Subject: Motor car for our building kit

Dear all,

We sell a teaching kit on electricity to schools, for children of eight and up. Its best-liked lesson should be a motor car that the child builds, wires and drives. We expect 20,000 a year.

It must belong to the kit: a 10 mm grid, 8 mm round peg holes, and a cross-shaped axle 7.7 mm over ribs 2.2 mm thick. Children build and strip it without tools, so no joint may need more than 50 N. The motor and the supply must also serve in our other models.

The car runs on one AA cell of 1.5 V, with a motor of 0.6 W, for 4 hours. On a classroom table it should do 0.2 to 0.4 m/s, so that a child can follow and catch it, and it should climb a board propped at 1 in 10. The child must close the circuit by hand, see where the current goes, and find out how to make the car reverse. They will wire it wrongly and hold the wheels, and neither may harm the car or burn a finger. EN 71 and EN 62115 apply.

Built up, it is stored in a tray compartment 230 mm long, 165 mm wide and 160 mm high, loose ends included. Please stay under 250 g, because the children carry several trays at once.

We aim at 6 euros for parts and factory labour, with tooling apart.

We have our own moulding hall, toolroom, printing and welding equipment, and assembly benches. Around us are stampers, spring makers, turning and die-casting shops, wire and cable firms, electronics assemblers, and dealers in motors and hardware.

Kind regards,
Product manager, school kits

The designer's answer:

**What the car has to pull**

I size for the full 250 g, which weighs 2.45 N. A slope of 1 in 10 then needs 0.245 N at the floor. The harder cases come from the child: a wheel held while the motor runs, a plug pushed home, and leads joined the wrong way.

**Wheels, and a car that stands nose down**

Gears of module 1 can serve as wheels here and as gears in the other models, so no separate wheels and tyres are needed. The rear ones have 80 teeth and are 82 mm across; the front ones have 40 teeth and are 42 mm across.

Small wheels all round would lose. At the axle speed worked out below they give 0.16 m/s, and the 53 mm drive pulley would touch the table. Large wheels all round lose too: the bumper's rear face is 25 mm ahead of the front axle, and a large wheel reaches 41 mm. The small one stops 4 mm short of it.

Both axles lie in the same row of holes, 110 mm apart. The 20 mm difference in radius tips the chassis by 10.5 degrees, which does no harm.

**A chassis without left and right pieces**

Two frames of 100 x 50 mm stand on edge, 50 mm apart inside. A square frame, a cross rod and a rear beam tie them together, and a second cross rod ties the two nose rails. The same side frame, nose rail, cross rod and long rod each serve twice, and one peg serves eleven times. Tooling decides this, since a separate piece for each place would double those moulds.

The rear beam is 110 mm long and passes within the rear wheels' radius. The wheels therefore stand outside it, with their inner faces 57 mm from the centre line, 2 mm beyond its ends. The axle is 146 mm long and sets the car's width.

**From 7,350 to 74 rpm**

With 82 mm wheels, 0.2 to 0.4 m/s means 47 to 93 rpm. A size 130 brushed motor is cheap and has the 0.6 W rating. It turns at 7,350 rpm free, so I need a reduction near 100.

Three gear stages give 34/9 x 26/9 x 26/9 = 31.5. A belt from a 7.8 mm to a 24.6 mm radius gives 3.15 more, 99 in all. That makes 74 rpm, or 0.32 m/s.

Two gear stages would need wheels of about 50 teeth. The first stage's wheel would reach 27 mm from the output axis, and even the corners of the 30 x 40 mm case are only 23 mm away inside.

At an assumed efficiency of 0.5, the slope asks 0.245 N x 41 mm = 10 mNm at the axle and 10 / (99 x 0.5) = 0.2 mNm at the motor. The motor is rated at 0.7 mNm and stalls at 3.2.

**Why the last stage is a belt**

With gears right to the axle, a held wheel stalls the motor, and up to 3.2 x 99 x 0.5 = 158 mNm goes through small plastic teeth. A round rubber belt, stretched 13%, slips at an estimated 55 mNm. The motor then sees 1.1 mNm and keeps turning. The child also sees the drive working.

**The motor unit**

Motor and gears are shut in a case 40 mm wide, so that the unit moves to other models whole. Its output ends in the kit's cross axle. One acetal plate locates the motor's nose, the second gear's pin and the output shaft, so all three centre distances come from one moulding. Acetal gears run on nylon ones in each mesh.

Two studs on the unit's side enter a short rod in the left frame's window, which an upright carries. Two more on its front enter the square frame. The belt pulls 43 mm from the side wall, and the front pair stops the unit from yawing.

**Leads instead of a switch**

A switch with a circuit board would cost more and hide the lesson. Here the car starts when the last of four plugs goes in, and swapping two plugs reverses it. The leads are 2.2 mm across, in red and black, and run openly from holder to motor unit.

A resettable fuse, 1.1 A hold and 2.2 A trip, sits in series between the cell and the holder's left socket, so a lead plugged across the holder trips it: a fresh cell gives about 1.5 V / 0.45 ohm = 3.3 A.

The cell lies across the car in a holder 20.5 mm high. Stood on end, the 79 mm holder would bring the car to over 165 mm, too tall for the tray. Lying across, it rests on both side frames, right under its two plugs, so the frames take the push.

**Materials and moulds**

At 20,000 cars a year every plastic piece is injection moulded in its own colour. Frames, wheels, cases and plugs are ABS. Pegs, axles, the axle lock and the contact covers are acetal, because they slide or spring. The hood is clear polycarbonate.

The rear axle runs straight in the frames' holes: 7.7 mm in a waist of 7.97. Steel shafts in bushes would cost more, and the load does not call for them. Half the car on one wheel, 29 mm outside the frame's middle, makes 35 Nmm, or about 1.6 MPa in the cross section. Pressing the holder on with 48 N puts about 28 N on each rear wheel and makes 36 MPa, against acetal's yield of about 65.

Pegs are slit at both ends like the studs, and 0.04 mm tight. Three of them move at once, which leaves 16 N each, and a solid peg would then be only 0.011 mm tight. Studs that move in pairs are 0.07 mm tight. The four that take the motor unit and its square frame into the left side are 0.03 mm tight, since at 0.07 mm they would need 84 N together; the right frame then shuts them in. Contact springs are stamped phosphor bronze, and the plug pins are headed brass.

**Building and repair**

The factory closes the motor unit with two screws, fits the contacts in the holder and makes up the leads. The child pegs the upright and short rod to the left frame, adds the unit with its square frame, the two lower plugs and a cross rod, then the rear axle, pulley and belt, and closes the chassis with the right frame. Axle lock, rear wheels, nose, front axle and wheels, hood, rear beam and holder follow. The cell and the two upper plugs go in last. The cell lifts out by hand; a new belt means opening the chassis again.

**Check against the brief**

- Length: met, about 205 of 230 mm over the hanging leads, 185 mm from bumper to wheels.
- Width: met, 146 of 165 mm.
- Height: met, about 144 of 160 mm over the lead loops.
- Mass: met by estimate, 210 of 250 g; to be weighed.
- Motor: met, rated 0.6 W at 1.5 V.
- Speed: met by calculation with the full 1.5 V at the motor, 0.32 m/s free and 0.25 m/s at the motor's rated torque. To be tested with the losses in cell, fuse and leads, and as the cell runs down. Below about 1 V at the motor it drops under 0.2 m/s; the small pulley must then grow.
- Slope: the motor has ample torque. Grip is to be tested, since hard ABS teeth may slip on a smooth board; I estimate slip at 25 mNm against the 10 needed.
- Running time: to be tested. 0.3 A for 4 hours is 1.2 Ah, which a good alkaline cell should give; the full 0.6 W would take 1.6 Ah, to be tested too.
- Joints under 50 N: to be tested. I expect up to 37 N for hubs and 10 to 20 N for plugs. Slit pegs and studs take an estimated 3 N for each 0.01 mm of tightness, so the holder's two studs take 2 x 21 = 42 N pulled straight, the right frame's three pegs 3 x 12 = 36 N, and the motor unit with its square frame 4 x 9 = 36 N. With moulds 0.01 mm out on the tight side these become 48, 45 and 48 N. Whether the studs still hold when a plug is pulled is also to be tested: the holder tips about the far side frame's edge, and its studs let go at 21 x (45 + 25) / 69 = 21 N at the plug, little more than the 20 N that a plug may need. With moulds 0.01 mm out on the slack side it is 18 x 70 / 69 = 18 N, and the holder may come off before the plug. Before release the plugs' jaws, 0.08 mm tight, must be eased until they draw below that. A hub at 37 N also outpulls the right frame's pegs, at 36 N, and the motor unit's two side studs, at 2 x 9 = 18 N. The hubs' waists must therefore be eased too; until then the child must press the rear wheels on from both ends at once, and in a model where no second frame shuts the unit in, hold the unit itself while drawing a hub off its output.
- Circuit closed by hand, in sight and reversible: met, with four plugs and two open leads; the wires inside the motor unit and the contacts and fuse inside the holder are hidden.
- Kit fit: met in nominal size, with a 10 mm grid, 8 mm holes and a cross axle of 7.7 mm over 2.2 mm ribs. The grip on existing kit pieces isn't shown; they must be measured. Motor unit and cell holder go into other models by their studs.
- Misuse, EN 71 and EN 62115: to be tested. If the gears themselves jam, about 1.3 A flows, which lies between the fuse's hold and trip values, so the fuse may not open and the motor could go on heating. The motor stalls at 2.1 A on 1.5 V, so it has 0.7 ohm and then gives off 1.3 x 1.3 x 0.7 = 1.2 W; at 10 W/m²K that warms the case's 80 cm² by about 15 degrees on average. That doesn't yet rule out a burnt finger: the hottest spots over the motor, the tripped fuse and the cell must be measured. Whether the motor and the ABS round it come to harm is to be tested with the gears locked until the cell is flat.
- Cost: not costed; to be worked out against the 6 euros before moulds are ordered. Moulded axles, a stock motor and the missing switch and board serve it.

Weak spots still open: the moulds for holes, pegs and studs must be tuned to 0.01 mm, and the grip measured again after storage. The second gear's pin is held at one end only; its seat must be checked with the gears jammed. The cell leaves work at an estimated 410 to 445 MPa when the cell is pushed against its stop, so the strip's temper must be chosen for that. With no differential, the car resists being pushed round a bend.

design.py (build123d, millimetres) builds the pieces and their assembly, and ends with product, the parts list, where each made piece names the folder of its shop programs. Its other words: bodies: what moves as one, the first standing still; joins: how the copies of a body hold; joints: a tree, each at 0 in the pose drawn; couples: gears, screws, belts and cables; rolls: how it runs on the floor; cables: drawn only; order: each copy with the way it comes from, and how far; show: about six seconds of the product at work; along: threaded on before the wire is fixed; in_place: wound, tied or threaded where it sits; yearly: how many are made in a year; spec: the ratings, loads, sizes and flows of such a product; turn: leaves its place by turning; drives: what moves each axis. Part 1 of 2:

FILE: design.py
"""Motor car of a 10 mm grid building kit: one AA cell, a geared motor unit, a belt to the rear axle, and gears as wheels."""

from functools import cache
from math import acos, asin, atan2, copysign, cos, degrees, hypot, pi, radians, sin, tan

from build123d import *


ACETAL = "acetal (POM)"
DRAFT, ROUND_DRAFT = 0.5, 0.8  # flat walls; cores and posts
SLOPE, ROUND_SLOPE = tan(radians(DRAFT)), tan(radians(ROUND_DRAFT))
TIGHT, LOCK_TIGHT, RIVET_TIGHT = 0.06, 0.09, 0.04  # interference of pins, of an axle in its lock, of a contact rivet
CROSS_TIGHT, CROSS_PLAY = 0.05, 0.02  # a hub's waist grips the tips of the axle's ribs and clears their flanks, so that a child's hand slides it; tuned like the peg holes
LEAD_IN = 0.4
GATE_WELL_D, GATE_WELL_H, GEAR_GATE_R = 1.9, 0.6, 4.1  # gates on running faces break off in a well

# The kit's standard faces: peg hole, peg and cross axle
GRID = 10
HOLE_D, MOUTH_D, MOUTH_DEPTH, SOCKET_DEPTH = 8, 8.7, 0.5, 8.2
HOLE_WAIST = 7.97  # where the draft ends; the moulds of holes, pegs and studs must be tuned to 0.01
PEG_D, PEG_BORE, PEG_REACH = 8.135, 5.2, 8  # at its root; it tapers with the hole, 0.04 tight, and is slit at both ends, so that fingers draw it with about 12 N and three at once stay under 50
STUD_D, STUD_SLACK_D, STUD_DRAFT, SLIT_W = 8.15, 8.11, 0.65, 1.4  # studs are slit, so that they spring: 0.07 tight at the hole's waist and about 21 N where two move at once, 0.03 and 9 N where four do
FLANGE_D, FLANGE_T, PEG_ROUND = 8.5, 1, 0.5
AXLE_D, AXLE_RIB = 7.7, 2.2
POCKET_W, POCKET_BASE, POCKET_TIP = 3.6, 4, 1.9  # three-cornered core-outs between the holes
POCKET_DEEP, POCKET_SHALLOW = 4, 1
FALSE_D, FALSE_DEPTH, FALSE_TUBE_D = 8, 1.8, 10.2
SIDE_HOLES, FRAME_HOLES, LONG_HOLES, CROSS_HOLES, SHORT_HOLES = 10, 5, 11, 5, 3

# Chassis: x runs rearward from the side frames' front face, z up from their underside
SIDE_Y, LOW_Z, MID_Z, TOP_Z = 30, 5, 25, 45
BUMPER_X, NOSE_X, FRONT_X, SQUARE_X, UNIT_X, REAR_X, SEAT_X, BEAM_X = -55, -45, -25, 15, 35, 85, 95, 105
UNIT_Y = -5
END_PLAY = 0.5
REAR_AXLE_L, FRONT_AXLE_L = 146, 104
REAR_WHEEL_Y, FRONT_WHEEL_Y = 57, 36.5  # the wheels' inner faces
REAR_PHASE, FRONT_PHASE = 31, 53  # angle of the axles' ribs

# Gear wheels: module 1 spur teeth that wrap round into a bevel face
REAR_TEETH, FRONT_TEETH, WHEEL_MODULE = 80, 40, 1
WHEEL_W, TIP_LAND, BEVEL, FACE_TOOTH = 7.5, 3, 3.2, 6
TOOTH_TIP, TOOTH_PITCH, TOOTH_FOOT, TOOTH_TAPER = 0.8, 1.5, 1.6, 0.8
WEB_Z, WEB_T, RIM_T, RIB_T = 2.8, 1.5, 1.4, 1.1
REAR_DISH_R, FRONT_DISH_R = 33.1, 12.7
HUB_D, HUB_PROUD, HUB_WINDOW_D, HUB_SLEEVE = 13, 1, 10.6, 1
PEG_BOSS_D, PIN_BOSS_D, PIN_HOLE_D = 10.2, 6.7, 4.2
REAR_PIN_BOSSES = [(20, 45), (15, 225), (30, 180)]  # radius, angle
DIMPLE_R, DIMPLE_D = 17.5, 2.6
LOCK_D, LOCK_L, LOCK_GAP = 12, 6.5, 6.6
LOCK_CLICK = 0.4  # room between the ribs and the hooks, which swing back 0.25 as the jaws open

# Belt drive
CORD, GROOVE_ANGLE, GROOVE_UNDER = 1.5, 40, 1.2
FLANGE_OVER, PULLEY_W = 1.9, 4.8
LARGE_R, PULLEY_Y = 24.6, 16  # belt radius; the pulleys' left face
SMALL_R, SMALL_HUB_L = 7.8, 7
PULLEY_BOSS_R, PULLEY_BOSS_H, PULLEY_BOSS_ANGLE = 20, 3, 17  # the bosses pass the lower plug by 0.5 with the end play taken up

# Hood, from the middle of the face that it stands on: three arcs over and under
HOOD_W = 30.9  # at the nose; its edges have draft
HOOD_TOP = [(-4.9, 0), (10, 19.7), (20, 26.6), (29.2, 29.9), (37, 36.2), (54, 42.2), (72.5, 46)]
HOOD_UNDER = [(-3.1, 0), (11, 18.4), (20.6, 25.1), (30, 28.5), (37.8, 34.8), (54.4, 40.7), (72.5, 44.4)]
HOOD_TUBE_D, LUG_D, LUG_L, LUG_Z = 9.3, 10, 5, 40  # the lugs have the kit's peg hole
HOOD_MARK_D, HOOD_MARK_X = 3, 69

# Motor unit: X rearward, Y up, Z to the left, from the middle of its seam
CASE_L, CASE_HALF, CASE_R = 30, 20, 1.5
CASE_H, WALL = 40, 1.5
SPIGOT_H, KEYS = 1.3, [(-1, 4), (-1, -3), (1, 0)]  # what lines the halves up; a key's wall and height
SOCKET_WALL = 1.2
SCREWS = [(-11.2, 16.2), (11.2, -16.2)]
SCREW_D, SCREW_L, SCREW_HEAD_D, SCREW_HEAD_H = 2.2, 9.5, 4.2, 1.8
SCREW_CLEAR, PILOT_D, WELL_D, WELL_FLOOR, BOSS_D = 2.4, 1.85, 4.6, 1.6, 4.6
CAN_D, CAN_FLATS, CAN_L, NOSE_D, NOSE_L, TAIL_D, TAIL_L = 20.1, 15.1, 25, 6.15, 1.7, 10, 2.3  # motor size 130
SHAFT_D, SHAFT_L, SHAFT_ALL, SHAFT_HOLE = 2, 9.4, 38, 3  # the shaft stands 1.3 out of the tail, in a hole of the case
MOTOR_FLOAT, FOAM, FOAM_X = 0.5, (3.4, 7, 3), 8.2  # two pads, squeezed 27%, press motor and plate against the ledges and take up 0.45 either way
TAB_X, TAB_Z, TAB_H, TAB_W, TAB_T = 6, -23.5, 2.5, 2, 0.4  # brush tabs
ARMATURE_D, ARMATURE_Z, COMMUTATOR_D, CAN_ROOM_Z = 12.4, (-4, -15), 4, (-2, -20)
CAPACITOR_D, CAPACITOR_T, CAPACITOR_LEGS, LEG_D, WIRE_D = 4.4, 2, 7, 0.5, 1
LEDGES, FLOOR_LEDGE, LEDGE_W, LEDGE_L = [(-1, -14.5), (-1, 9.3), (1, 0), (1, 9.8)], 3.5, 1.3, 1.7  # ribs that the motor plate rests on: wall and height
MODULE, SHIFT, BACKLASH, PINION_ADDENDUM = 0.5, 0.4, 0.08, 0.9
PINION_TEETH, FIRST_TEETH, SECOND_TEETH = 9, 34, 26
OUTPUT_AT, MOTOR_ANGLE, SECOND_ANGLE = (0, 0), -107, -45  # the output lies on the kit's grid, midway between the studs
PLATE_Z, PLATE_T, PLATE_TOP, PAD_D, PAD_H = 8.7, 1.6, 10.2, 4.6, 0.5
OUTPUT_Z, OUTPUT_W, GEAR_W, GEAR_GAP = 10.9, 2.3, 2, 0.3
PIN_D, PIN_L, PIN_Z, PIN_SPARE, RUNNING = 2, 12, 7, 0.4, 0.12  # the pins are pressed in to a height, with spare depth under them
SHORT_PIN_L, STOP_R = 6, 2  # the second gear's pin ends under the first wheel
OUTPUT_ROOT_D, OUTPUT_NECK_D, OUTPUT_D, OUTPUT_FLAT, OUTPUT_END_L = 4.1, 3.3, 3, 1, 3.5
JOURNAL_D, JOURNAL_Z, COLLAR_T, STUB_L = 5.6, -17, 0.8, 8  # the output stub, which ends in the kit's cross
CLIP_T, CLIP_H, CLIP_X = 1.4, 2.5, 10.2  # notched ribs that keep the motor's wires off the shaft
STRIP, BEND_R = 0.3, 0.6  # contact strip
STAKE_D, STAKE_HOLE, STAKE_HEAD_D, STAKE_HEAD_H = 1.2, 1.3, 2.2, 0.55  # heat stakes that hold the strips
TERMINAL_W, TERMINAL_Z, TERMINAL_X, TERMINAL_TAB, TERMINAL_TIP, TERMINAL_LUG, SOLDER_W = 4, -1.5, 11.4, 13.3, -12.3, 2.2, 1.6  # the case wall clocks the tab
TERMINAL_FREE, SOCKET_FREE = 4, 5  # degrees of preload: 0.6 and 0.55 mm at the plug's tip, 1.3 and 2 N
CELL_FREE = 8.5  # degrees of preload: 1.2 mm and 1.5 N on the shortest R6 cell (49.2), 1.8 mm and 2.4 N on the longest (50.5)

# Lead plug, from its shoulder
BARREL_D, BARREL_H, BARREL_BORE, GRIP_RIB_D, GRIP_RIB_FROM = 12, 14, 7.2, 1.2, 4
BARREL_RING_D, BARREL_RING_H = 13.2, 0.6
SPIGOT_D, SPIGOT_L, BARREL_FLOOR = 8.16, 4.8, 2.4  # four jaws, 0.08 tight, so that a pinch of 10 to 20 N sets and draws the plug
LEAD_SOCKET, GUARD_T, GUARD_HOLE = 5, 0.9, 3.2  # a lead socket's floor lets the plug's pin through to the leaf, and stops pegs, studs and axles
NECK_D, NECK_H, BEAD_H, BAYONET_W = 9, 2.1, 2, 2.6  # the cap's bayonet
CAP_D, CAP_H, CAP_RING_D, CAP_RING_H, CAP_RIBS, CAP_BORE, CAP_ROOF = 13, 6.5, 14, 1, 12, 10.5, 2
CAP_DISH_D, CAP_DISH_H, CAP_WINDOW, LEAD_D = 5.2, 1, (1.5, 2.2), 2.2
RIVET_D, RIVET_TIP_D, RIVET_REACH, RIVET_COLLAR_D, RIVET_COLLAR_T = 2.5, 2.3, 6.8, 4, 0.8
CRIMP_D, CRIMP_L, CRIMP_BORE, CRIMP_DEPTH = 1.5, 3, 0.8, 2.4  # for stranded wire of 0.25 mm2, which half fills it
PLUG_H = BARREL_H + CAP_H
KNOT_R, KNOT_Z, KNOT_H = 2.2, 10, 5
COIL_R, COIL_STEPS = 4.1, 6  # the leads' wound spare length; points to a turn

# Cell holder for one IEC R6 (AA) cell: X rearward, Y to the right, from the middle of its underside
HOLDER_X, HOLDER_W, HOLDER_L, HOLDER_H, HOLDER_WALL, END_WALL = 96.5, 18, 79, 20.5, 1.4, 2.4
CELL_D, CELL_L, CELL_Z, BUTTON_D, BUTTON_H = 14.3, 50.3, 13.3, 5.1, 1.2
CRADLE_X, CRADLE_W, CRADLE_L, SCOOP_L, SCOOP_Z, SCOOP_ROUND = -0.5, 14.5, 53, 39.5, 10, 3
CELL_STOP, STOP_W, STOP_LEAD = 25.55, 1.4, 3  # ribs for the cell's base, alike at both ends: either way round it moves 0.4 each way, so that no leaf is overbent
BUTTON_STOP_W, BUTTON_STOP_Z, BUTTON_RAMP = 1.2, (12.4, 19), 2  # a nose between the ribs leads the cell's button onto the leaf and stops it
FORK_W, FORK_Z = 2, 10.6  # the slit in the leaf's top that passes that nose; its end, above the strip's underside
SOCKET_Y, CELL_SLOT = 34, (7.4, 22.2, 29)  # slot: width, from, to
RAIL_W, RAIL_NECK, RAIL_H, RAIL_Y, RAIL_X, RAIL_PLAY = 3.2, 1.8, 1.5, 23.4, 5.6, 0.05  # dovetails: a next holder slides down over them, bump against bump
BUMP_WINDOW, BUMP_Z, BARB_WINDOW, BARB_Z = (3.7, 3.5), 8.3, (2.4, 2), 2.6
CHANNEL_W, CHANNEL_WALL = 4.8, 0.9  # the way in for bumps and barbs
COVER_T, COVER_H, COVER_PLAY, BARB = 1.2, 3.6, 0.1, 0.35
ARM_T, ARM_SLIT, ARM_ROOT, TOE, COVER_SLIDE = 0.85, 1, 1.3, 0.6, 0.7  # the cover goes up, then slides outward: its toe enters the end window and two arms click into the side ones
CONTACT_Y, LEG_W, CELL_LEG_W = 32.6, 3, 5.6  # the contacts' origin, under which the cover lies
SOCKET_FOOT, LEAF_FOOT = (4.4, -0.6, 2.4), (6.6, -3.5, -1.1)  # width, from, to
SOCKET_STAKES, LEAF_STAKES = [(-1.2, 1.2), (1.2, 1.2)], [(-1.8, -2.3), (1.8, -2.3)]
CHIP, CHIP_AT = (1.25, 2, 0.7), (0, -0.85)  # an 0805 chip across the gap between the two feet
# Legs of the contacts: corners of the strip's middle, outward from the origin and up from the strip's underside
SIDE_LEG = [(2.1, 0.15), (5.9, 0.15), (5.9, 4.6), (9.7, 6.8), (6.6, 9.9)]  # its tip is the lead-in; the bumps stand 0.45 out of their windows
END_LEG = [(0, 0.15), (3.3, 0.15), (3.3, 4.3), (7.6, 6.8), (1.6, 12.55), (-0.8, 11.2)]
CELL_LEG = [(2, 0.15), (6.3, 0.15), (7.35, 12.1), (4.4, 14.4)]  # with no cell in, its tip stays behind the stops, so that base and button both meet the lead-in


def polar(radius, angle, centre=(0, 0)):
    return centre[0] + radius * cos(radians(angle)), centre[1] + radius * sin(radians(angle))


def tip_radius(teeth):
    return WHEEL_MODULE * (teeth / 2 + 1)


def root_radius(teeth):
    return WHEEL_MODULE * (teeth / 2 - 1.25)


MOTOR_AT = polar(MODULE * (PINION_TEETH + FIRST_TEETH) / 2, MOTOR_ANGLE, OUTPUT_AT)
SECOND_AT = polar(MODULE * (PINION_TEETH + SECOND_TEETH) / 2, SECOND_ANGLE, OUTPUT_AT)
SECOND_Z = OUTPUT_Z + OUTPUT_W + GEAR_GAP
FIRST_Z = SECOND_Z + GEAR_W + GEAR_GAP
THRUST_Z = FIRST_Z + GEAR_W + 0.1
INSIDE_Z = CASE_HALF - WALL
TAIL_Z = PLATE_Z - CAN_L
PILOT_Z = SPIGOT_H + WELL_FLOOR - SCREW_L - 0.7
PULLEY_Z = UNIT_Y - PULLEY_Y
WEB_MIDDLE = WEB_Z + WEB_T / 2
PULLEY_HUB_Z = PULLEY_Y - (SIDE_Y - GRID / 2 - END_PLAY)
HUB_GATE_R = (AXLE_D + HUB_D) / 4
BELT_SPAN = (REAR_X - UNIT_X - OUTPUT_AT[0], LOW_Z - MID_Z - OUTPUT_AT[1])
SOCKET_R, SOCKET_FLOOR = HOLE_D / 2 + SOCKET_WALL, CASE_H / 2 - SOCKET_DEPTH - SOCKET_WALL
LEAF_X = CASE_L / 2 - RIVET_REACH - STRIP / 2 - TERMINAL_X
SOLDER_Y = TERMINAL_W / 2 + TERMINAL_LUG - 0.8
TERMINAL_LEAF = [(TERMINAL_TAB - TERMINAL_X, STRIP / 2), (LEAF_X, STRIP / 2), (LEAF_X, TERMINAL_TIP - TERMINAL_Z)]
HOOD_MIDDLE = [((a + c) / 2, (b + d) / 2) for (a, b), (c, d) in zip(HOOD_TOP, HOOD_UNDER)]
# A leg: the way it points, its offset along Y, its corners and its width
SOCKET_LEGS = [((1, 0), SOCKET_Y - CONTACT_Y, SIDE_LEG, LEG_W), ((-1, 0), SOCKET_Y - CONTACT_Y, SIDE_LEG, LEG_W), ((0, 1), 0, END_LEG, LEG_W)]
LEAF_LEGS = [((0, -1), 0, CELL_LEG, CELL_LEG_W)]
CRADLE_FLOOR = CELL_Z - CELL_D / 2
ROOM_W, ROOM_FROM, ROOM_TO, ROOM_H = HOLDER_W - 2 * HOLDER_WALL, CRADLE_L / 2 + HOLDER_WALL, HOLDER_L / 2 - END_WALL, HOLDER_H - LEAD_SOCKET - GUARD_T
BARB_FOOT = BARB_Z - BARB_WINDOW[1] / 2 + 0.03
TILT = degrees(asin((tip_radius(REAR_TEETH) - tip_radius(FRONT_TEETH)) / (REAR_X - FRONT_X)))
CRIMP_Z = BARREL_FLOOR + RIVET_COLLAR_T
RIVET_L = CRIMP_Z + CRIMP_L
RIVET_PROFILE = [(0, -RIVET_REACH), (RIVET_TIP_D / 2 - 0.3, -RIVET_REACH), (RIVET_TIP_D / 2, -RIVET_REACH + 0.3), (RIVET_TIP_D / 2, -0.3), (RIVET_D / 2, 0), (RIVET_D / 2, BARREL_FLOOR),
                 (RIVET_COLLAR_D / 2, BARREL_FLOOR), (RIVET_COLLAR_D / 2, CRIMP_Z), (CRIMP_D / 2, CRIMP_Z), (CRIMP_D / 2, RIVET_L),
                 (CRIMP_BORE / 2, RIVET_L), (CRIMP_BORE / 2, RIVET_L - CRIMP_DEPTH + 0.2), (0, RIVET_L - CRIMP_DEPTH)]
UP = (Align.CENTER, Align.CENTER, Align.MIN)


# ---------------------------------------------------------------- shared features
def turned(*profile):
    """A round body about Z, from (radius, z) corners."""
    with BuildPart() as body:
        with BuildSketch(Plane.XZ):
            Polygon(*profile, align=None)
        revolve(axis=Axis.Z)
    return body.part


def post(d, z0, z1, at=(0, 0)):
    """A round post, or the core of a hole, that narrows by the draft from z0 to z1."""
    return Pos(*at) * turned((0, z0), (d / 2, z0), (d / 2 - abs(z1 - z0) * ROUND_SLOPE, z1), (0, z1))


def pin(d, z0, z1, at=(0, 0)):
    """A straight seat."""
    return Pos(*at) * turned((0, z0), (d / 2, z0), (d / 2, z1), (0, z1))


def block(x0, x1, y0, y1, z0, z1, radius=0):
    """A pad, rib or pocket that narrows by the draft from z0 to z1."""
    sides = abs(x1 - x0), abs(y1 - y0)
    with BuildPart() as body:
        with BuildSketch():
            RectangleRounded(*sides, radius) if radius else Rectangle(*sides)
        extrude(amount=abs(z1 - z0), taper=DRAFT)
    return Pos((x0 + x1) / 2, (y0 + y1) / 2, z0) * Rot(X=0 if z1 > z0 else 180) * body.part


def socket(depth=SOCKET_DEPTH):
    """The kit's peg hole, down from z = 0, with its stepped mouth; a blind one goes on past the waist."""
    waist, entry = GRID / 2, MOUTH_DEPTH + LEAD_IN
    step = [(MOUTH_D / 2, 0), (MOUTH_D / 2 - 0.02, -MOUTH_DEPTH), (HOLE_WAIST / 2 + (waist - entry) * ROUND_SLOPE, -entry), (HOLE_WAIST / 2, -waist)]
    end = [(HOLE_WAIST / 2 - (depth - waist) * SLOPE, -depth)] if depth > waist else []
    return turned((0, 0), *step, *end, (0, -depth))


def lead_socket():
    """The kit's peg hole down to its waist, and the hole in its floor for the plug's pin."""
    return socket(LEAD_SOCKET) + post(GUARD_HOLE, -LEAD_SOCKET + 0.1, -LEAD_SOCKET - GUARD_T - 0.2)


def peg_hole():
    """The kit's through hole, with a mouth at each end."""
    half = socket(GRID / 2).moved(Pos(Z=GRID / 2))
    return half + half.mirror(Plane.XY)


def stud(d=STUD_D, reach=PEG_REACH, jaws=2):
    """A moulded-on peg of spring jaws, up from z = 0 and rooted a little below it."""
    tip_r = d / 2 - (reach - LEAD_IN) * tan(radians(STUD_DRAFT))
    with BuildPart() as body:
        add(turned((0, -0.2), (d / 2, -0.2), (tip_r, reach - LEAD_IN), (tip_r - LEAD_IN, reach), (0, reach)))
        add(post(PEG_BORE, reach, 0), mode=Mode.SUBTRACT)
        with PolarLocations(0, jaws // 2, angular_range=180):
            add(block(-SLIT_W / 2, SLIT_W / 2, -d, d, reach, LEAD_IN), mode=Mode.SUBTRACT)
    return body.part


def gate_well(z):
    """The hollow in a gear's upper face in which its gate breaks off."""
    return Pos(GEAR_GATE_R, 0, z) * turned((0, 0), (GATE_WELL_D / 2, 0), (GATE_WELL_D / 2 - 0.2, -GATE_WELL_H), (0, -GATE_WELL_H))


def gate_notch(z):
    """The notch across a hub's lower end in which its gate breaks off."""
    return block(AXLE_D / 2 - 1, HUB_D / 2 + 0.5, -GATE_WELL_D / 2 - 0.2, GATE_WELL_D / 2 + 0.2, z, z + GATE_WELL_H)


def stake(z, at, staked):
    """A pin through a contact strip that lies at z: as moulded, or with the head that a hot tool makes of it."""
    r, head = STAKE_D / 2, STAKE_HEAD_D / 2
    if staked:
        return Pos(*at, z) * turned((0, 0), (r, 0), (r, STRIP), (head, STRIP), (head, STRIP + STAKE_HEAD_H), (0, STRIP + STAKE_HEAD_H))
    top = STRIP + STAKE_HEAD_H * (head / r) ** 2
    return Pos(*at, z) * turned((0, 0), (r, 0), (r, top - 0.1), (r - 0.1, top), (0, top))


def cross(d=AXLE_D, rib=AXLE_RIB):
    """Section of the kit's cross axle, or of a bore that takes it."""
    with BuildSketch() as section:
        Rectangle(2 * AXLE_D, rib)
        Rectangle(rib, 2 * AXLE_D)
        Circle(d / 2, mode=Mode.INTERSECT)
    return section.sketch


def row(holes):
    return [(k - (holes - 1) / 2) * GRID for k in range(holes)]


def bar(length, width):
    """The blank of a rod or frame, drafted both ways from its parting line."""
    return block(-length / 2, length / 2, -width / 2, width / 2, 0, GRID / 2) + block(-length / 2, length / 2, -width / 2, width / 2, 0, -GRID / 2)


@cache
def pockets(depth):
    """The four core-outs between two holes that follow each other along X."""
    with BuildPart() as cores:
        with BuildSketch(Plane.XY.offset(GRID / 2)):
            Polygon((-POCKET_W / 2, POCKET_BASE), (0, POCKET_TIP), (POCKET_W / 2, POCKET_BASE), align=None)
        with BuildSketch(Plane.XY.offset(GRID / 2 - depth)):
            less = 2 * depth * SLOPE
            Polygon((-POCKET_W / 2 + 2.2 * less, POCKET_BASE - less), (0, POCKET_TIP + 1.5 * less), (POCKET_W / 2 - 2.2 * less, POCKET_BASE - less), align=None)
        loft(ruled=True)
        mirror(about=Plane.XZ)
        mirror(about=Plane.XY)
    return cores.part


def end_face(x, y=0):
    """The plane of a rod's or frame's end, looking out of it."""
    return Plane((x, y, 0), x_dir=(0, 1, 0), z_dir=(x, 0, 0))


def cross_hub(z0, waist, z1):
    """What a hub loses: the cross bore, tightest at its waist, with its lead-ins, and four windows round its sleeve."""
    flare = lambda z: 2 * abs(z - waist) * ROUND_SLOPE
    with BuildPart() as cores:
        with BuildSketch(Plane.XY.offset(z0)):
            Circle(HUB_WINDOW_D / 2)
            Rectangle(HUB_D, AXLE_RIB + 2 * HUB_SLEEVE, mode=Mode.SUBTRACT)
            Rectangle(AXLE_RIB + 2 * HUB_SLEEVE, HUB_D, mode=Mode.SUBTRACT)
        extrude(amount=z1 - z0, taper=ROUND_DRAFT)
        loft([Pos(Z=z) * cross(AXLE_D - CROSS_TIGHT + flare(z), AXLE_RIB + CROSS_PLAY + flare(z)) for z in (z0, waist, z1)], ruled=True)
        add(turned((0, z0), (AXLE_RIB, z0), (0, z0 + AXLE_RIB)))
        add(turned((0, z1), (AXLE_RIB, z1), (0, z1 - AXLE_RIB)))
    return cores.part


def waisted(d, z0, waist, z1, at):
    """A hole between two cores that meet at its waist, with a lead-in at z1."""
    bore = [(d / 2 + abs(z - waist) * ROUND_SLOPE, z) for z in (z0, waist, z1 - LEAD_IN)]
    return Pos(*at) * turned((0, z0), *bore, (bore[-1][0] + LEAD_IN * 0.8, z1), (0, z1))


# ---------------------------------------------------------------- rods, frames and pegs
def false_hole():
    """A round core-out, down from z = 0, whose floor is the tube of a peg hole that runs along Y beneath it."""
    with BuildPart() as core:
        add(post(FALSE_D, 0, -FALSE_DEPTH))
        with Locations((0, 0, -GRID / 2)):
            Cylinder(FALSE_TUBE_D / 2, GRID, rotation=(90, 0, 0), mode=Mode.SUBTRACT)
    return core.part


def rod(holes):
    with BuildPart() as part:
        add(bar(holes * GRID, GRID))
        with GridLocations(GRID, 0, holes, 1):
            add(peg_hole(), mode=Mode.SUBTRACT)
        with GridLocations(GRID, 0, holes - 1, 1):
            add(pockets(POCKET_DEEP), mode=Mode.SUBTRACT)
    return part.part


def make_long_rod():
    return rod(LONG_HOLES)


def make_upright():
    with BuildPart() as part:
        add(rod(CROSS_HOLES))
        with Locations(end_face(-CROSS_HOLES * GRID / 2), end_face(CROSS_HOLES * GRID / 2)):
            add(false_hole(), mode=Mode.SUBTRACT)
    return part.part


def make_cross_rod():
    """Three holes across, and a socket in each end."""
    xs = row(CROSS_HOLES)
    with BuildPart() as part:
        add(bar(CROSS_HOLES * GRID, GRID))
        with GridLocations(GRID, 0, CROSS_HOLES - 2, 1):
            add(peg_hole(), mode=Mode.SUBTRACT)
        with GridLocations(GRID, 0, 2, 1):
            add(pockets(POCKET_DEEP), mode=Mode.SUBTRACT)
        with GridLocations(3 * GRID, 0, 2, 1):
            add(pockets(POCKET_SHALLOW), mode=Mode.SUBTRACT)
        with Locations([Plane((x, 0, z), x_dir=(0, 1, 0), z_dir=(0, 0, z)) for x in (xs[0], xs[-1]) for z in (-GRID / 2, GRID / 2)]):
            add(false_hole(), mode=Mode.SUBTRACT)
        with Locations(end_face(-CROSS_HOLES * GRID / 2), end_face(CROSS_HOLES * GRID / 2)):
            add(socket(), mode=Mode.SUBTRACT)
    return part.part


def make_short_rod():
    return rod(SHORT_HOLES)


def frame(holes, stud_d=STUD_D):
    """A frame five holes wide, with two sockets in one end and two studs on the other."""
    length, width = holes * GRID, FRAME_HOLES * GRID
    xs, ys = row(holes), row(FRAME_HOLES)
    rails, posts = (ys[0], ys[-1]), (xs[0], xs[-1])
    gaps = [Pos(x + GRID / 2, y) for x in xs[:-1] for y in rails] + [Pos(x, y + GRID / 2) * Rot(Z=90) for x in posts for y in ys[:-1]]
    by_socket = lambda gap: min(hypot(gap.position.X - xs[0], gap.position.Y - y) for y in rails) < GRID
    with BuildPart() as part:
        add(bar(length, width))
        for face in (GRID / 2, -GRID / 2):
            x, y = (size / 2 - GRID + GRID / 2 * SLOPE for size in (length, width))
            add(block(-x, x, -y, y, face, 0), mode=Mode.SUBTRACT)
        with Locations([(x, y) for x in xs[1:] for y in rails] + [(x, y) for x in posts for y in ys[1:-1]]):
            add(peg_hole(), mode=Mode.SUBTRACT)
        with Locations([gap for gap in gaps if not by_socket(gap)]):
            add(pockets(POCKET_DEEP), mode=Mode.SUBTRACT)
        with Locations([gap for gap in gaps if by_socket(gap)]):
            add(pockets(POCKET_SHALLOW), mode=Mode.SUBTRACT)
        with Locations([end_face(-length / 2, y) for y in rails]):
            add(socket(), mode=Mode.SUBTRACT)
        with Locations([end_face(length / 2, y) for y in rails]):
            add(stud(stud_d))
    return part.part


def make_side_frame():
    return frame(SIDE_HOLES)


def make_square_frame():
    return frame(FRAME_HOLES, STUD_SLACK_D)  # its studs go in together with two of the motor unit's


def make_nose_rail():
    """Three holes one way, two the other, and a stud on each end."""
    length = CROSS_HOLES * GRID
    with BuildPart() as part:
        add(bar(length, GRID))
        with GridLocations(2 * GRID, 0, 3, 1):
            add(peg_hole(), mode=Mode.SUBTRACT)
        with GridLocations(2 * GRID, 0, 2, 1):
            add(peg_hole(), rotation=(90, 0, 0), mode=Mode.SUBTRACT)
        with Locations(end_face(-length / 2), end_face(length / 2)):
            add(stud())
    return part.part


def make_peg():
    tip_r = PEG_D / 2 - (PEG_REACH - FLANGE_T / 2) * ROUND_SLOPE
    half = [(FLANGE_D / 2, FLANGE_T / 2), (PEG_D / 2, FLANGE_T / 2), (tip_r, PEG_REACH), (PEG_BORE / 2, PEG_REACH)]
    with BuildPart() as part:
        with BuildSketch(Plane.XZ) as section:
            Polygon(*half, (PEG_BORE / 2 - PEG_REACH * ROUND_SLOPE, 0), *[(r, -z) for r, z in reversed(half)], align=None)
            fillet(section.vertices().filter_by(lambda corner: abs(corner.Y) > PEG_REACH - LEAD_IN), PEG_ROUND)
        revolve(axis=Axis.Z)
        add([block(-SLIT_W / 2, SLIT_W / 2, -PEG_D, PEG_D, end * PEG_REACH, end * (FLANGE_T / 2 + LEAD_IN)) for end in (-1, 1)], mode=Mode.SUBTRACT)
    return part.part


# ---------------------------------------------------------------- axles, wheels and belt drive
def axle(length):
    end, r = length / 2, AXLE_D / 2
    with BuildPart() as part:
        extrude(cross(), end, both=True)
        for way in (-1, 1):
            add(turned((r - 2 * LEAD_IN, way * end), (r + LEAD_IN, way * end), (r + LEAD_IN, way * (end - 3 * LEAD_IN))), mode=Mode.SUBTRACT)
    return part.part


def make_rear_axle():
    return axle(REAR_AXLE_L)


def make_front_axle():
    return axle(FRONT_AXLE_L)


def make_axle_lock():
    """A C-clip that is keyed on one rib, springs over the two beside it and squeezes all three."""
    with BuildPart() as part:
        add(post(LOCK_D, 0, LOCK_L))
        with BuildSketch():
            add(cross(AXLE_D - LOCK_TIGHT, AXLE_RIB - LOCK_TIGHT))
            with Locations((-LOCK_CLICK / 2, 0)):
                Rectangle(AXLE_D, AXLE_RIB - LOCK_TIGHT)
            with Locations((LOCK_CLICK / 2, 0)):
                Rectangle(AXLE_RIB + LOCK_CLICK, AXLE_D - LOCK_TIGHT)
            Polygon((0, -LOCK_GAP / 2), (AXLE_D / 3, -LOCK_GAP / 2), (LOCK_D / 2, -LOCK_D / 2.4), (LOCK_D / 2, LOCK_D / 2.4), (AXLE_D / 3, LOCK_GAP / 2), (0, LOCK_GAP / 2), align=None)
        extrude(amount=LOCK_L, mode=Mode.SUBTRACT)
    return part.part


def wheel_tooth(teeth):
    """One tooth along +X: thinner toward the outer face, and bevelled there."""
    tip = tip_radius(teeth)
    pitch, foot = tip - WHEEL_MODULE, tip - FACE_TOOTH - 0.5
    with BuildPart() as tooth:
        for z, thin in ((0, 1), (WHEEL_W, TOOTH_TAPER)):
            with BuildSketch(Plane.XY.offset(z)):
                with BuildLine():
                    flank = ThreePointArc((tip, thin * TOOTH_TIP / 2), (pitch, thin * TOOTH_PITCH / 2), (pitch - WHEEL_MODULE, thin * (TOOTH_FOOT + 0.1) / 2))
                    Polyline(flank @ 1, (foot, thin * TOOTH_FOOT / 2), (foot, 0))
                    mirror(about=Plane.XZ)
                    Line((tip, -thin * TOOTH_TIP / 2), flank @ 0)
                make_face()
        loft(ruled=True)
        with BuildSketch(Plane.XZ):
            Polygon((tip, 0), (tip + 1, 0), (tip + 1, WHEEL_W), (tip - BEVEL, WHEEL_W), (tip - 2 * TIP_LAND * SLOPE, TIP_LAND), align=None)
            Polygon((foot, 0), (root_radius(teeth) - RIM_T / 2, 0), (root_radius(teeth) - RIM_T / 2, WEB_MIDDLE), (foot, WEB_MIDDLE), align=None)
        extrude(amount=TOOTH_FOOT, both=True, mode=Mode.SUBTRACT)
    return tooth.part


def wheel(teeth, dish_r, bosses, first_rib, dimples=()):
    """A dished gear with ribs on its inner side. bosses: place, outside and hole diameter."""
    root, web_top = root_radius(teeth), WEB_Z + WEB_T
    rim = root - RIM_T
    with BuildPart() as part:
        with BuildSketch(Plane.XZ):
            Polygon((0, -HUB_PROUD), (HUB_D / 2 - 0.1, -HUB_PROUD), (HUB_D / 2, WEB_Z), (rim - 0.7, WEB_Z), (rim - 0.05, WEB_Z - 0.7), (rim, 0), (root, 0), (root - 0.05, TIP_LAND + 0.2),
                    (tip_radius(teeth) - FACE_TOOTH + 0.3, WHEEL_W), (dish_r, WHEEL_W), (dish_r - 0.1, web_top), (0, web_top), align=None)
        revolve(axis=Axis.Z)
        with PolarLocations(0, 8, first_rib):
            add(block(HUB_D / 2 - 0.5, rim + 0.3, -RIB_T / 2, RIB_T / 2, WEB_Z + 0.1, 0.4))
        for at, d, _ in bosses:
            add(Pos(*at) * turned((0, 0.2), (d / 2 - 0.05, 0.2), (d / 2, WEB_MIDDLE), (d / 2 - 0.05, WHEEL_W - 0.1), (0, WHEEL_W - 0.1)))
        add([waisted(d, 0, WEB_MIDDLE, WHEEL_W, at) for at, _, d in bosses], mode=Mode.SUBTRACT)
        add(cross_hub(-HUB_PROUD, WEB_MIDDLE, web_top), mode=Mode.SUBTRACT)
        for at in dimples:
            add(Pos(*at, web_top) * turned((0, 0), (DIMPLE_D / 2, 0), (DIMPLE_D / 4, -0.3), (0, -0.4)), mode=Mode.SUBTRACT)
        with PolarLocations(0, teeth):
            add(wheel_tooth(teeth))
    return part.part


def make_rear_wheel():
    on_grid = [(x * 2 * GRID, y * 2 * GRID) for x in (-1, 0, 1) for y in (-1, 0, 1) if x or y]
    bosses = [(at, PEG_BOSS_D, HOLE_WAIST) for at in on_grid] + [(polar(*at), PIN_BOSS_D, PIN_HOLE_D) for at in REAR_PIN_BOSSES]
    return wheel(REAR_TEETH, REAR_DISH_R, bosses, 0, [polar(DIMPLE_R, angle) for angle in (135, 315)])


def make_front_wheel():
    with BuildPart() as part:
        add(wheel(FRONT_TEETH, FRONT_DISH_R, [(polar(GRID, angle), PIN_BOSS_D - 0.5, PIN_HOLE_D) for angle in range(0, 360, 90)], 22.5))
        add(gate_notch(-HUB_PROUD), mode=Mode.SUBTRACT)  # this hub's end runs against the nose rail
    return part.part


def grooved_rim(radius):
    """Corners of a pulley's rim from z = 0 down, with the V in which the belt's cord lies at that radius."""
    lean = radians(GROOVE_ANGLE / 2)
    half = lambda out: CORD / 2 / cos(lean) + out * tan(lean)
    flange, middle = radius + FLANGE_OVER, -PULLEY_W / 2
    return [(flange, 0), (flange, middle + half(FLANGE_OVER)), (radius - GROOVE_UNDER, middle + half(-GROOVE_UNDER)),
            (radius - GROOVE_UNDER, middle - half(-GROOVE_UNDER)), (flange, middle - half(FLANGE_OVER)), (flange, -PULLEY_W)]


def make_large_pulley():
    rim = LARGE_R - GROOVE_UNDER - RIM_T
    bosses = [polar(PULLEY_BOSS_R - 0.2, PULLEY_BOSS_ANGLE + angle) for angle in range(0, 360, 90)]
    with BuildPart() as part:
        with BuildSketch(Plane.XZ):
            Polygon((0, 0), *grooved_rim(LARGE_R), (rim, -PULLEY_W), (rim - 0.1, -WEB_T), (HUB_D / 2, -WEB_T), (HUB_D / 2 - 0.1, PULLEY_HUB_Z), (0, PULLEY_HUB_Z), align=None)
        revolve(axis=Axis.Z)
        with PolarLocations(0, 4, PULLEY_BOSS_ANGLE + 45):
            add(block(HUB_D / 2 - 0.5, rim + 0.3, -RIB_T / 2, RIB_T / 2, -WEB_T + 0.1, -PULLEY_W + 0.4))
        add([post(PIN_BOSS_D - 0.5, 0, PULLEY_BOSS_H, at) for at in bosses])
        add([waisted(PIN_HOLE_D, -PULLEY_W, -WEB_T / 2, PULLEY_BOSS_H, at) for at in bosses], mode=Mode.SUBTRACT)
        add(cross_hub(PULLEY_HUB_Z, PULLEY_HUB_Z / 2, 0), mode=Mode.SUBTRACT)
        add(gate_notch(PULLEY_HUB_Z), mode=Mode.SUBTRACT)
    return part.part


def flatted(less=0):
    """Section of the output shaft's end."""
    with BuildSketch() as section:
        Circle((OUTPUT_D - less) / 2)
        with Locations((OUTPUT_FLAT - less / 2, 0)):
            Rectangle(OUTPUT_D, OUTPUT_D, align=(Align.MIN, Align.CENTER), mode=Mode.SUBTRACT)
    return section.sketch


def make_small_pulley():
    with BuildPart() as part:
        with BuildSketch(Plane.XZ):
            Polygon((0, 0), *grooved_rim(SMALL_R), (HUB_D / 2, -PULLEY_W), (HUB_D / 2 - 0.1, -SMALL_HUB_L), (0, -SMALL_HUB_L), align=None)
        revolve(axis=Axis.Z)
        add(cross_hub(-SMALL_HUB_L, -SMALL_HUB_L / 2, 0), mode=Mode.SUBTRACT)
        add(gate_notch(-SMALL_HUB_L), mode=Mode.SUBTRACT)
    return part.part


def make_belt():
    """As fitted: the small pulley at the origin, the large one along +X."""
    span = hypot(*BELT_SPAN)
    leave = 90 + degrees(asin((LARGE_R - SMALL_R) / span))
    with BuildPart() as part:
        with BuildLine() as path:
            upper = Line(polar(SMALL_R, leave), polar(LARGE_R, leave, (span, 0)))
            large = ThreePointArc(upper @ 1, (span + LARGE_R, 0), polar(LARGE_R, -leave, (span, 0)))
            lower = Line(large @ 1, polar(SMALL_R, -leave))
            ThreePointArc(lower @ 1, (-SMALL_R, 0), upper @ 0)
        with BuildSketch(Plane(upper @ 0, z_dir=upper % 0)):
            Circle(CORD / 2)
        sweep(path=path.wire())
    return part.part


# ---------------------------------------------------------------- hood
def arcs(points):
    for k in range(0, len(points) - 1, 2):
        ThreePointArc(*points[k:k + 3])


def hood_section():
    with BuildSketch(Plane.XZ) as section:
        with BuildLine():
            arcs(HOOD_TOP)
            arcs(HOOD_UNDER)
            Line(HOOD_TOP[0], HOOD_UNDER[0])
            Line(HOOD_TOP[-1], HOOD_UNDER[-1])
        make_face()
    return section.sketch


def under_hood(curve, width, reach):
    """All that lies under three arcs of the hood."""
    (x0, z0), (x1, z1) = curve[0], curve[-1]
    with BuildPart() as room:
        with BuildSketch(Plane.XZ):
            with BuildLine():
                arcs(curve)
                Polyline((x1, z1), (x1 + reach, z1), (x1 + reach, -reach), (x0 - reach, -reach), (x0 - reach, z0), (x0, z0))
            make_face()
        extrude(amount=width / 2, both=True)
    return room.part


def make_hood():
    tail, roof = HOOD_TOP[-1]
    with BuildPart() as part:
        with Locations((0, -GRID), (0, GRID)):
            Cone(HOOD_TUBE_D / 2, HOOD_TUBE_D / 2 + 2 * GRID * ROUND_SLOPE, 2 * GRID, align=UP)
        with BuildSketch(Plane.YZ.offset(tail - LUG_L)):
            with Locations((-GRID, LUG_Z), (GRID, LUG_Z)):
                Circle(LUG_D / 2)
                Polygon((-LUG_D / 2, 0), (LUG_D / 2, 0), (LUG_D / 2 + 0.08, roof - LUG_Z), (-LUG_D / 2 - 0.08, roof - LUG_Z), align=None)
        extrude(amount=LUG_L)
        with BuildSketch(Plane.XZ):  # draft on the lugs' front
            Polygon((tail - LUG_L, roof), (tail - LUG_L, roof - 12), (tail - LUG_L + 0.2, roof - 12), align=None)
        extrude(amount=HOOD_W, both=True, mode=Mode.SUBTRACT)
        add(under_hood(HOOD_MIDDLE, 2 * HOOD_W, GRID), mode=Mode.INTERSECT)
        extrude(hood_section(), HOOD_W, both=True)
        add(block(-GRID, tail + GRID, -HOOD_W / 2, HOOD_W / 2, 0, roof + 1), mode=Mode.INTERSECT)
        for y in (-GRID, GRID):
            add(Pos(0, y) * Rot(X=180) * stud())
            add(post(PEG_BORE + 0.3, 1.5 * GRID, -0.5, (0, y)), mode=Mode.SUBTRACT)
            add(Pos(tail, y, LUG_Z) * Rot(Y=90) * socket(), mode=Mode.SUBTRACT)
        add(post(HOOD_MARK_D, roof - 1.2, roof - 3, (HOOD_MARK_X, 0)))  # an ejector's pad between the lugs
    return part.part


# ---------------------------------------------------------------- motor unit
def spur(teeth):
    """Involute outline with a tooth on +X; pinions are shifted out and wheels in."""
    shift, addendum = (SHIFT, PINION_ADDENDUM) if teeth == PINION_TEETH else (-SHIFT, 1)
    pitch, pressure = MODULE * teeth / 2, radians(20)
    base, tip, root = pitch * cos(pressure), pitch + MODULE * (addendum + shift), pitch - MODULE * (1.2 - shift)
    involute = lambda angle: tan(angle) - angle
    thickness = MODULE * (pi / 2 + 2 * shift * tan(pressure)) - BACKLASH / 2
    half = lambda r: degrees(thickness / 2 / pitch + involute(pressure) - involute(acos(min(base / r, 1))))
    start = max(base, root)
    radii = start, start + (tip - start) * 0.45, tip
    with BuildSketch() as outline:
        with BuildLine():
            for k in range(teeth):
                angle, step = 360 * k / teeth, 360 / teeth
                for side in (-1, 1):
                    ThreePointArc(*[polar(r, angle + side * half(r)) for r in radii])
                    if start > root:
                        Line(polar(root, angle + side * half(start)), polar(start, angle + side * half(start)))
                Line(polar(tip, angle - half(tip)), polar(tip, angle + half(tip)))
                Line(polar(root, angle + half(start)), polar(root, angle + step - half(start)))
        make_face()
    return outline.sketch


def lead_in(d, z, way, at=(0, 0)):
    """The chamfer at the mouth of a bore that runs from z along way."""
    return Pos(*at) * turned((0, z), (d / 2 + 0.3, z), (d / 2 - 0.2, z + way * 0.5), (0, z + way * 0.5))


def make_motor_pinion():
    with BuildPart() as part:
        extrude(spur(PINION_TEETH), OUTPUT_W + GEAR_GAP)
        add(pin(SHAFT_D - TIGHT, 0, OUTPUT_W + GEAR_GAP), mode=Mode.SUBTRACT)
        add(lead_in(SHAFT_D - TIGHT, 0, 1), mode=Mode.SUBTRACT)
    return part.part


def compound_gear(teeth, pinion_l):
    """A wheel above z = 0 and its pinion below."""
    with BuildPart() as part:
        extrude(spur(teeth), GEAR_W)
        extrude(spur(PINION_TEETH), -pinion_l)
        add(pin(PIN_D + RUNNING, -pinion_l, GEAR_W), mode=Mode.SUBTRACT)
        add(lead_in(PIN_D + RUNNING, -pinion_l, 1), mode=Mode.SUBTRACT)
        add(gate_well(GEAR_W), mode=Mode.SUBTRACT)
    return part.part


def make_first_gear():
    return compound_gear(FIRST_TEETH, GEAR_W + 2 * GEAR_GAP - 0.1)


def make_second_gear():
    return compound_gear(SECOND_TEETH, OUTPUT_W + GEAR_GAP)


def make_output_gear():
    """The last wheel, on a shaft that reaches over the motor to the output stub."""
    shoulder = JOURNAL_Z - OUTPUT_Z
    end = shoulder - OUTPUT_END_L
    with BuildPart() as part:
        extrude(spur(SECOND_TEETH), OUTPUT_W)
        add(turned((0, 0), (OUTPUT_ROOT_D / 2, 0), (OUTPUT_NECK_D / 2, shoulder), (0, shoulder)))
        extrude(Plane.XY.offset(shoulder) * flatted(), -OUTPUT_END_L)
        add(turned((OUTPUT_D / 2 - LEAD_IN, end), (OUTPUT_D, end), (OUTPUT_D, end + OUTPUT_D / 2 + LEAD_IN)), mode=Mode.SUBTRACT)
        add(pin(PIN_D - TIGHT, PIN_Z - PIN_SPARE - OUTPUT_Z, OUTPUT_W), mode=Mode.SUBTRACT)
        add(lead_in(PIN_D - TIGHT, OUTPUT_W, -1), mode=Mode.SUBTRACT)
        add(gate_well(OUTPUT_W), mode=Mode.SUBTRACT)
    return part.part


def make_output_stub():
    """A journal that runs in the case's wall, a collar, and a length of the kit's cross axle, which takes any wheel, gear or pulley."""
    top = JOURNAL_Z - PULLEY_Z
    with BuildPart() as part:
        add(axle(2 * STUB_L))
        split(bisect_by=Plane.XY, keep=Keep.BOTTOM)
        add(turned((0, 0), (AXLE_D / 2, 0), (AXLE_D / 2, COLLAR_T), (JOURNAL_D / 2, COLLAR_T), (JOURNAL_D / 2, top - 0.3), (JOURNAL_D / 2 - 0.3, top), (0, top)))
        extrude(Plane.XY.offset(top) * flatted(TIGHT), -OUTPUT_END_L, mode=Mode.SUBTRACT)
        add(lead_in(OUTPUT_D - TIGHT, top, -1), mode=Mode.SUBTRACT)
    return part.part


def make_motor_plate():
    """Holds the motor's nose, the second gear's pin and the output shaft, and so sets all three centre distances."""
    x, y = CASE_L / 2 - WALL - 0.2, CASE_H / 2 - WALL - 0.2
    with BuildPart() as part:
        with BuildSketch():
            with Locations((0, (PLATE_TOP - y) / 2)):
                RectangleRounded(2 * x, PLATE_TOP + y, 1)
            with Locations((SCREWS[1][0] + WELL_D / 2, SCREWS[1][1] - WELL_D / 2)):
                RectangleRounded(2 * (WELL_D + SOCKET_WALL + 0.2), 2 * (WELL_D + SOCKET_WALL + 0.2), 3, mode=Mode.SUBTRACT)
        extrude(amount=PLATE_T)
        add(post(PAD_D, PLATE_T, PLATE_T + PAD_H, SECOND_AT))
        add(post(OUTPUT_ROOT_D + 2.2, PLATE_T, PLATE_T + PAD_H, OUTPUT_AT))
        add(pin(PIN_D - TIGHT, 0, PLATE_T + PAD_H, SECOND_AT), mode=Mode.SUBTRACT)
        add(lead_in(PIN_D - TIGHT, PLATE_T + PAD_H, -1, SECOND_AT), mode=Mode.SUBTRACT)
        add(pin(OUTPUT_ROOT_D + RUNNING, 0, PLATE_T + PAD_H, OUTPUT_AT), mode=Mode.SUBTRACT)
        add(pin(NOSE_D + RUNNING, 0, PLATE_T, MOTOR_AT), mode=Mode.SUBTRACT)
        add(lead_in(NOSE_D + RUNNING, 0, 1, MOTOR_AT), mode=Mode.SUBTRACT)
    return part.part


def case_block(less, z0, z1):
    return block(-CASE_L / 2 + less, CASE_L / 2 - less, -CASE_H / 2 + less, CASE_H / 2 - less, z0, z1, max(CASE_R - less, 0.6))


def top_face(side):
    return Plane((0, CASE_H / 2, side * GRID), z_dir=(0, 1, 0))


def front_face(y):
    """Under a stud that goes into the square frame."""
    return Plane((-CASE_L / 2, y, CASE_HALF - GRID / 2), z_dir=(-1, 0, 0))


def rear_face(y):
    return Plane((CASE_L / 2, y, -GRID), z_dir=(1, 0, 0))


def corner_boss(d, root, at):
    """A screw boss that fills its corner of the case, from the floor to the seam."""
    x, y = (copysign(size / 2 - WALL / 2, c) for size, c in zip((CASE_L, CASE_H), at))
    with BuildPart() as boss:
        add(block(at[0] - copysign(d / 2, x), x + copysign(d, x), at[1] - copysign(d / 2, y), y + copysign(d, y), root, 0, d / 2 - 0.2))
        add(case_block(WALL / 2, 0, root), mode=Mode.INTERSECT)
    return boss.part


def case_half(side):
    """The shell that both halves share, with the peg socket in its top. side: 1 left, -1 right."""
    with BuildPart() as part:
        add(case_block(0, 0, side * CASE_HALF))
        fillet(part.faces().sort_by(Axis.Z)[-1 if side > 0 else 0].edges(), 0.6)
        add(case_block(WALL, 0, side * INSIDE_Z), mode=Mode.SUBTRACT)
        add(block(-SOCKET_R - 0.1, SOCKET_R + 0.1, SOCKET_FLOOR - 0.1, CASE_H / 2 - 0.7, side * (INSIDE_Z + 0.2), side * (GRID - SOCKET_R)))
        with Locations(top_face(side)):
            add(socket(), mode=Mode.SUBTRACT)
    return part.part


def make_left_case():
    """The half that the gears run in. Two studs on its side and two on its front carry the unit, so that belt and plugs load them in shear."""
    x, y, ledge = CASE_L / 2 - WALL, CASE_H / 2 - WALL, PLATE_Z + PLATE_T
    with BuildPart() as part:
        add(case_half(1))
        for wall, level in LEDGES:
            add(block(wall * (x - LEDGE_L), wall * (x + 0.5), level - LEDGE_W / 2, level + LEDGE_W / 2, INSIDE_Z + 0.2, ledge))
        add(block(FLOOR_LEDGE - LEDGE_W / 2, FLOOR_LEDGE + LEDGE_W / 2, -y - 0.5, -y + LEDGE_L, INSIDE_Z + 0.2, ledge))
        add(post(PIN_D, INSIDE_Z, FIRST_Z - 0.1, polar(STOP_R, SECOND_ANGLE, SECOND_AT)))  # the second gear's end stop
        add(post(PAD_D, INSIDE_Z, THRUST_Z, OUTPUT_AT))  # the bearing of the output gear's pin
        add(pin(PIN_D + RUNNING, THRUST_Z, PIN_Z + PIN_L + 0.1, OUTPUT_AT), mode=Mode.SUBTRACT)
        add(lead_in(PIN_D - 0.1, THRUST_Z, 1, OUTPUT_AT), mode=Mode.SUBTRACT)
        for at in SCREWS:
            add(corner_boss(WELL_D + 2 * SOCKET_WALL - 0.2, INSIDE_Z + 0.2, at))
            add(post(WELL_D + 0.2, CASE_HALF, SPIGOT_H + WELL_FLOOR, at), mode=Mode.SUBTRACT)
            add(post(BOSS_D, 0, SPIGOT_H, at), mode=Mode.SUBTRACT)
            add(pin(SCREW_CLEAR, 0, CASE_HALF, at), mode=Mode.SUBTRACT)
        with Locations((0, -GRID, CASE_HALF), (0, GRID, CASE_HALF)):
            add(stud(STUD_SLACK_D))
        with Locations(front_face(-GRID), front_face(GRID)):
            add(stud())
        add(block(-HOLE_D / 2, HOLE_D / 2, GRID + SOCKET_R - 0.2, y, CASE_HALF, GRID + SOCKET_R), mode=Mode.SUBTRACT)  # core-out
    return part.part

def make_right_case(staked=True):
    """The half with the motor's seat, the output bearing and the two lead sockets."""
    x, y = CASE_L / 2 - WALL, CASE_H / 2 - WALL
    floor, ring, notch = CASE_L / 2 - LEAD_SOCKET, TAIL_Z - MOTOR_FLOAT, WIRE_D / 2 + 0.03
    with BuildPart() as part:
        add(case_half(-1))
        for wall, level in KEYS:
            add(block(wall * (x - 1.4), wall * (x + 0.5), level - 0.7, level + 0.7, -INSIDE_Z - 0.1, 0))
            add(block(wall * (x - 1.2), wall * (x - 0.1), level - 0.5, level + 0.5, 0, SPIGOT_H))
        add(block(-HOLE_D / 2, HOLE_D / 2, SOCKET_FLOOR + SOCKET_WALL, y, -CASE_HALF, -GRID - SOCKET_R), mode=Mode.SUBTRACT)  # core-out
        add(post(TAIL_D + 2.6, -INSIDE_Z, ring, MOTOR_AT))  # the motor's seat
        add(post(JOURNAL_D + 2.6, -INSIDE_Z, JOURNAL_Z, OUTPUT_AT))  # the output stub's bearing
        add(post(TAIL_D + 0.2, ring, ring - TAIL_L, MOTOR_AT), mode=Mode.SUBTRACT)
        add(pin(SHAFT_HOLE, -CASE_HALF, ring, MOTOR_AT), mode=Mode.SUBTRACT)
        for dx in (-5, 5):  # ribs under the motor's flat
            add(block(MOTOR_AT[0] + dx - 0.7, MOTOR_AT[0] + dx + 0.7, -y - 0.5, MOTOR_AT[1] - CAN_FLATS / 2, -INSIDE_Z - 0.1, -1))
        add(pin(JOURNAL_D + 0.2, -CASE_HALF, JOURNAL_Z, OUTPUT_AT), mode=Mode.SUBTRACT)
        add(lead_in(JOURNAL_D + 0.2, JOURNAL_Z, -1, OUTPUT_AT), mode=Mode.SUBTRACT)
        add(block(-CLIP_T / 2, CLIP_T / 2, SOCKET_FLOOR + 0.2, y + 0.5, -GRID + SOCKET_R - 0.2, -0.5))  # the red wire's clip
        add(block(-CLIP_T, CLIP_T, GRID + SOLDER_Y - notch, GRID + SOLDER_Y + notch, 0, -CLIP_H), mode=Mode.SUBTRACT)
        add(block(CLIP_X - 2, x, -CLIP_T / 2 - 0.05, CLIP_T / 2 + 0.05, -INSIDE_Z - 0.1, -0.5))  # the black wire's clip
        add(block(CLIP_X - notch, CLIP_X + notch, -CLIP_T, CLIP_T, 0, -CLIP_H), mode=Mode.SUBTRACT)
        for at in SCREWS:
            add(corner_boss(BOSS_D + 0.7, -INSIDE_Z - 0.2, at))
            add(post(BOSS_D - 0.15, 0, SPIGOT_H, at))
        for level in (-GRID, GRID):
            add(block(floor - GUARD_T - 0.1, x + 0.7, level - SOCKET_R - 0.1, level + SOCKET_R + 0.1, -INSIDE_Z - 0.2, -GRID + SOCKET_R))
            add(block(TERMINAL_X - 1.3, x + 0.7, level - 1.2, level + 1.2, -GRID + SOCKET_R - 0.2, TERMINAL_Z))
            add(stake(TERMINAL_Z, (TERMINAL_X, level), staked))
            add(block(floor + 0.3, x, level - HOLE_D / 2, level + HOLE_D / 2, -CASE_HALF, -GRID - SOCKET_R), mode=Mode.SUBTRACT)
            with Locations(rear_face(level)):
                add(lead_socket(), mode=Mode.SUBTRACT)
        for at in SCREWS:
            add(post(PILOT_D, SPIGOT_H, PILOT_Z, at), mode=Mode.SUBTRACT)
            add(lead_in(PILOT_D, SPIGOT_H, -1, at), mode=Mode.SUBTRACT)
            add(post(PILOT_D + 0.5, -CASE_HALF, PILOT_Z - WALL, at), mode=Mode.SUBTRACT)  # core-out
    return part.part


def strip_leg(plane, corners, width):
    """A leg of contact strip, bent at the corners of its middle line."""
    with BuildPart() as leg:
        with BuildSketch(plane):
            with BuildLine():
                FilletPolyline(*corners, radius=BEND_R + STRIP / 2)
            trace(line_width=STRIP)
        extrude(amount=width / 2, both=True)
    return leg.part


def make_motor_terminal():
    """A leaf that the plug's tip presses back, with a solder lug beside its foot."""
    with BuildPart() as part:
        add(strip_leg(Plane.XZ, TERMINAL_LEAF, TERMINAL_W))
        with BuildSketch():
            with Locations((0, TERMINAL_W / 2)):
                Rectangle(SOLDER_W, 2 * TERMINAL_LUG)
        extrude(amount=STRIP)
        add(pin(STAKE_HOLE, 0, STRIP), mode=Mode.SUBTRACT)
    return part.part


def make_motor():
    """Can, end cap and brush tabs of a size 130 motor, from its front face."""
    with BuildPart() as part:
        with BuildSketch():
            Circle(CAN_D / 2)
            Rectangle(CAN_D, CAN_FLATS, mode=Mode.INTERSECT)
        extrude(amount=-CAN_L)
        add(pin(NOSE_D, 0, NOSE_L))
        add(pin(TAIL_D, -CAN_L, -CAN_L - TAIL_L))
        with Locations((-TAB_X, CAN_FLATS / 2, TAB_Z), (TAB_X, CAN_FLATS / 2, TAB_Z)):
            Box(TAB_T, 2 * TAB_H, TAB_W)
        add(pin(SHAFT_D + RUNNING / 2, NOSE_L, -CAN_L - TAIL_L), mode=Mode.SUBTRACT)
        add(pin(ARMATURE_D + 0.6, *CAN_ROOM_Z), mode=Mode.SUBTRACT)
    return part.part


def make_motor_rotor():
    with BuildPart() as part:
        add(pin(SHAFT_D, SHAFT_L, SHAFT_L - SHAFT_ALL))
        chamfer(part.edges().filter_by(GeomType.CIRCLE).sort_by(Axis.Z)[-1], 0.2)
        add(pin(COMMUTATOR_D, CAN_ROOM_Z[0] - 0.1, CAN_ROOM_Z[1] + 0.1))
        add(pin(ARMATURE_D, *ARMATURE_Z))
    return part.part


def make_capacitor():
    """A ceramic disc whose legs straddle the output shaft and lie against the brush tabs."""
    x = TAB_X + (TAB_T + LEG_D) / 2
    with BuildPart() as part:
        with BuildLine() as legs:
            FilletPolyline((-x, 0), (-x, CAPACITOR_LEGS), (x, CAPACITOR_LEGS), (x, 0), radius=3 * LEG_D)
        with BuildSketch(Plane((-x, 0, 0), z_dir=(0, 1, 0))):
            Circle(LEG_D / 2)
        sweep(path=legs.wire())
        with Locations((0, CAPACITOR_LEGS + 3 * LEG_D)):
            Cylinder(CAPACITOR_D / 2, CAPACITOR_T)
    return part.part


def make_foam_pad():
    with BuildPart() as part:
        Box(*FOAM, align=UP)
    return part.part


def dowel(length):
    with BuildPart() as part:
        Cylinder(PIN_D / 2, length, align=UP)
        chamfer(part.edges().filter_by(GeomType.CIRCLE), 0.2)
    return part.part


def make_gear_pin():
    return dowel(PIN_L)


def make_short_pin():
    return dowel(SHORT_PIN_L)


def make_case_screw():
    """A pan-head tapping screw with a cross recess."""
    r, head = SCREW_D / 2, SCREW_HEAD_D / 2
    with BuildPart() as part:
        add(turned((0, -SCREW_L), (0.2, -SCREW_L), (r, -SCREW_L + 0.8 * SCREW_D), (r, 0), (head, 0), (head, 0.6 * SCREW_HEAD_H), (head * 2 / 3, SCREW_HEAD_H), (0, SCREW_HEAD_H)))
        with Locations(Pos(Z=SCREW_HEAD_H), Pos(Z=SCREW_HEAD_H) * Rot(Z=90)):
            Box(SCREW_D, SCREW_D / 4, SCREW_HEAD_H, mode=Mode.SUBTRACT)
    return part.part
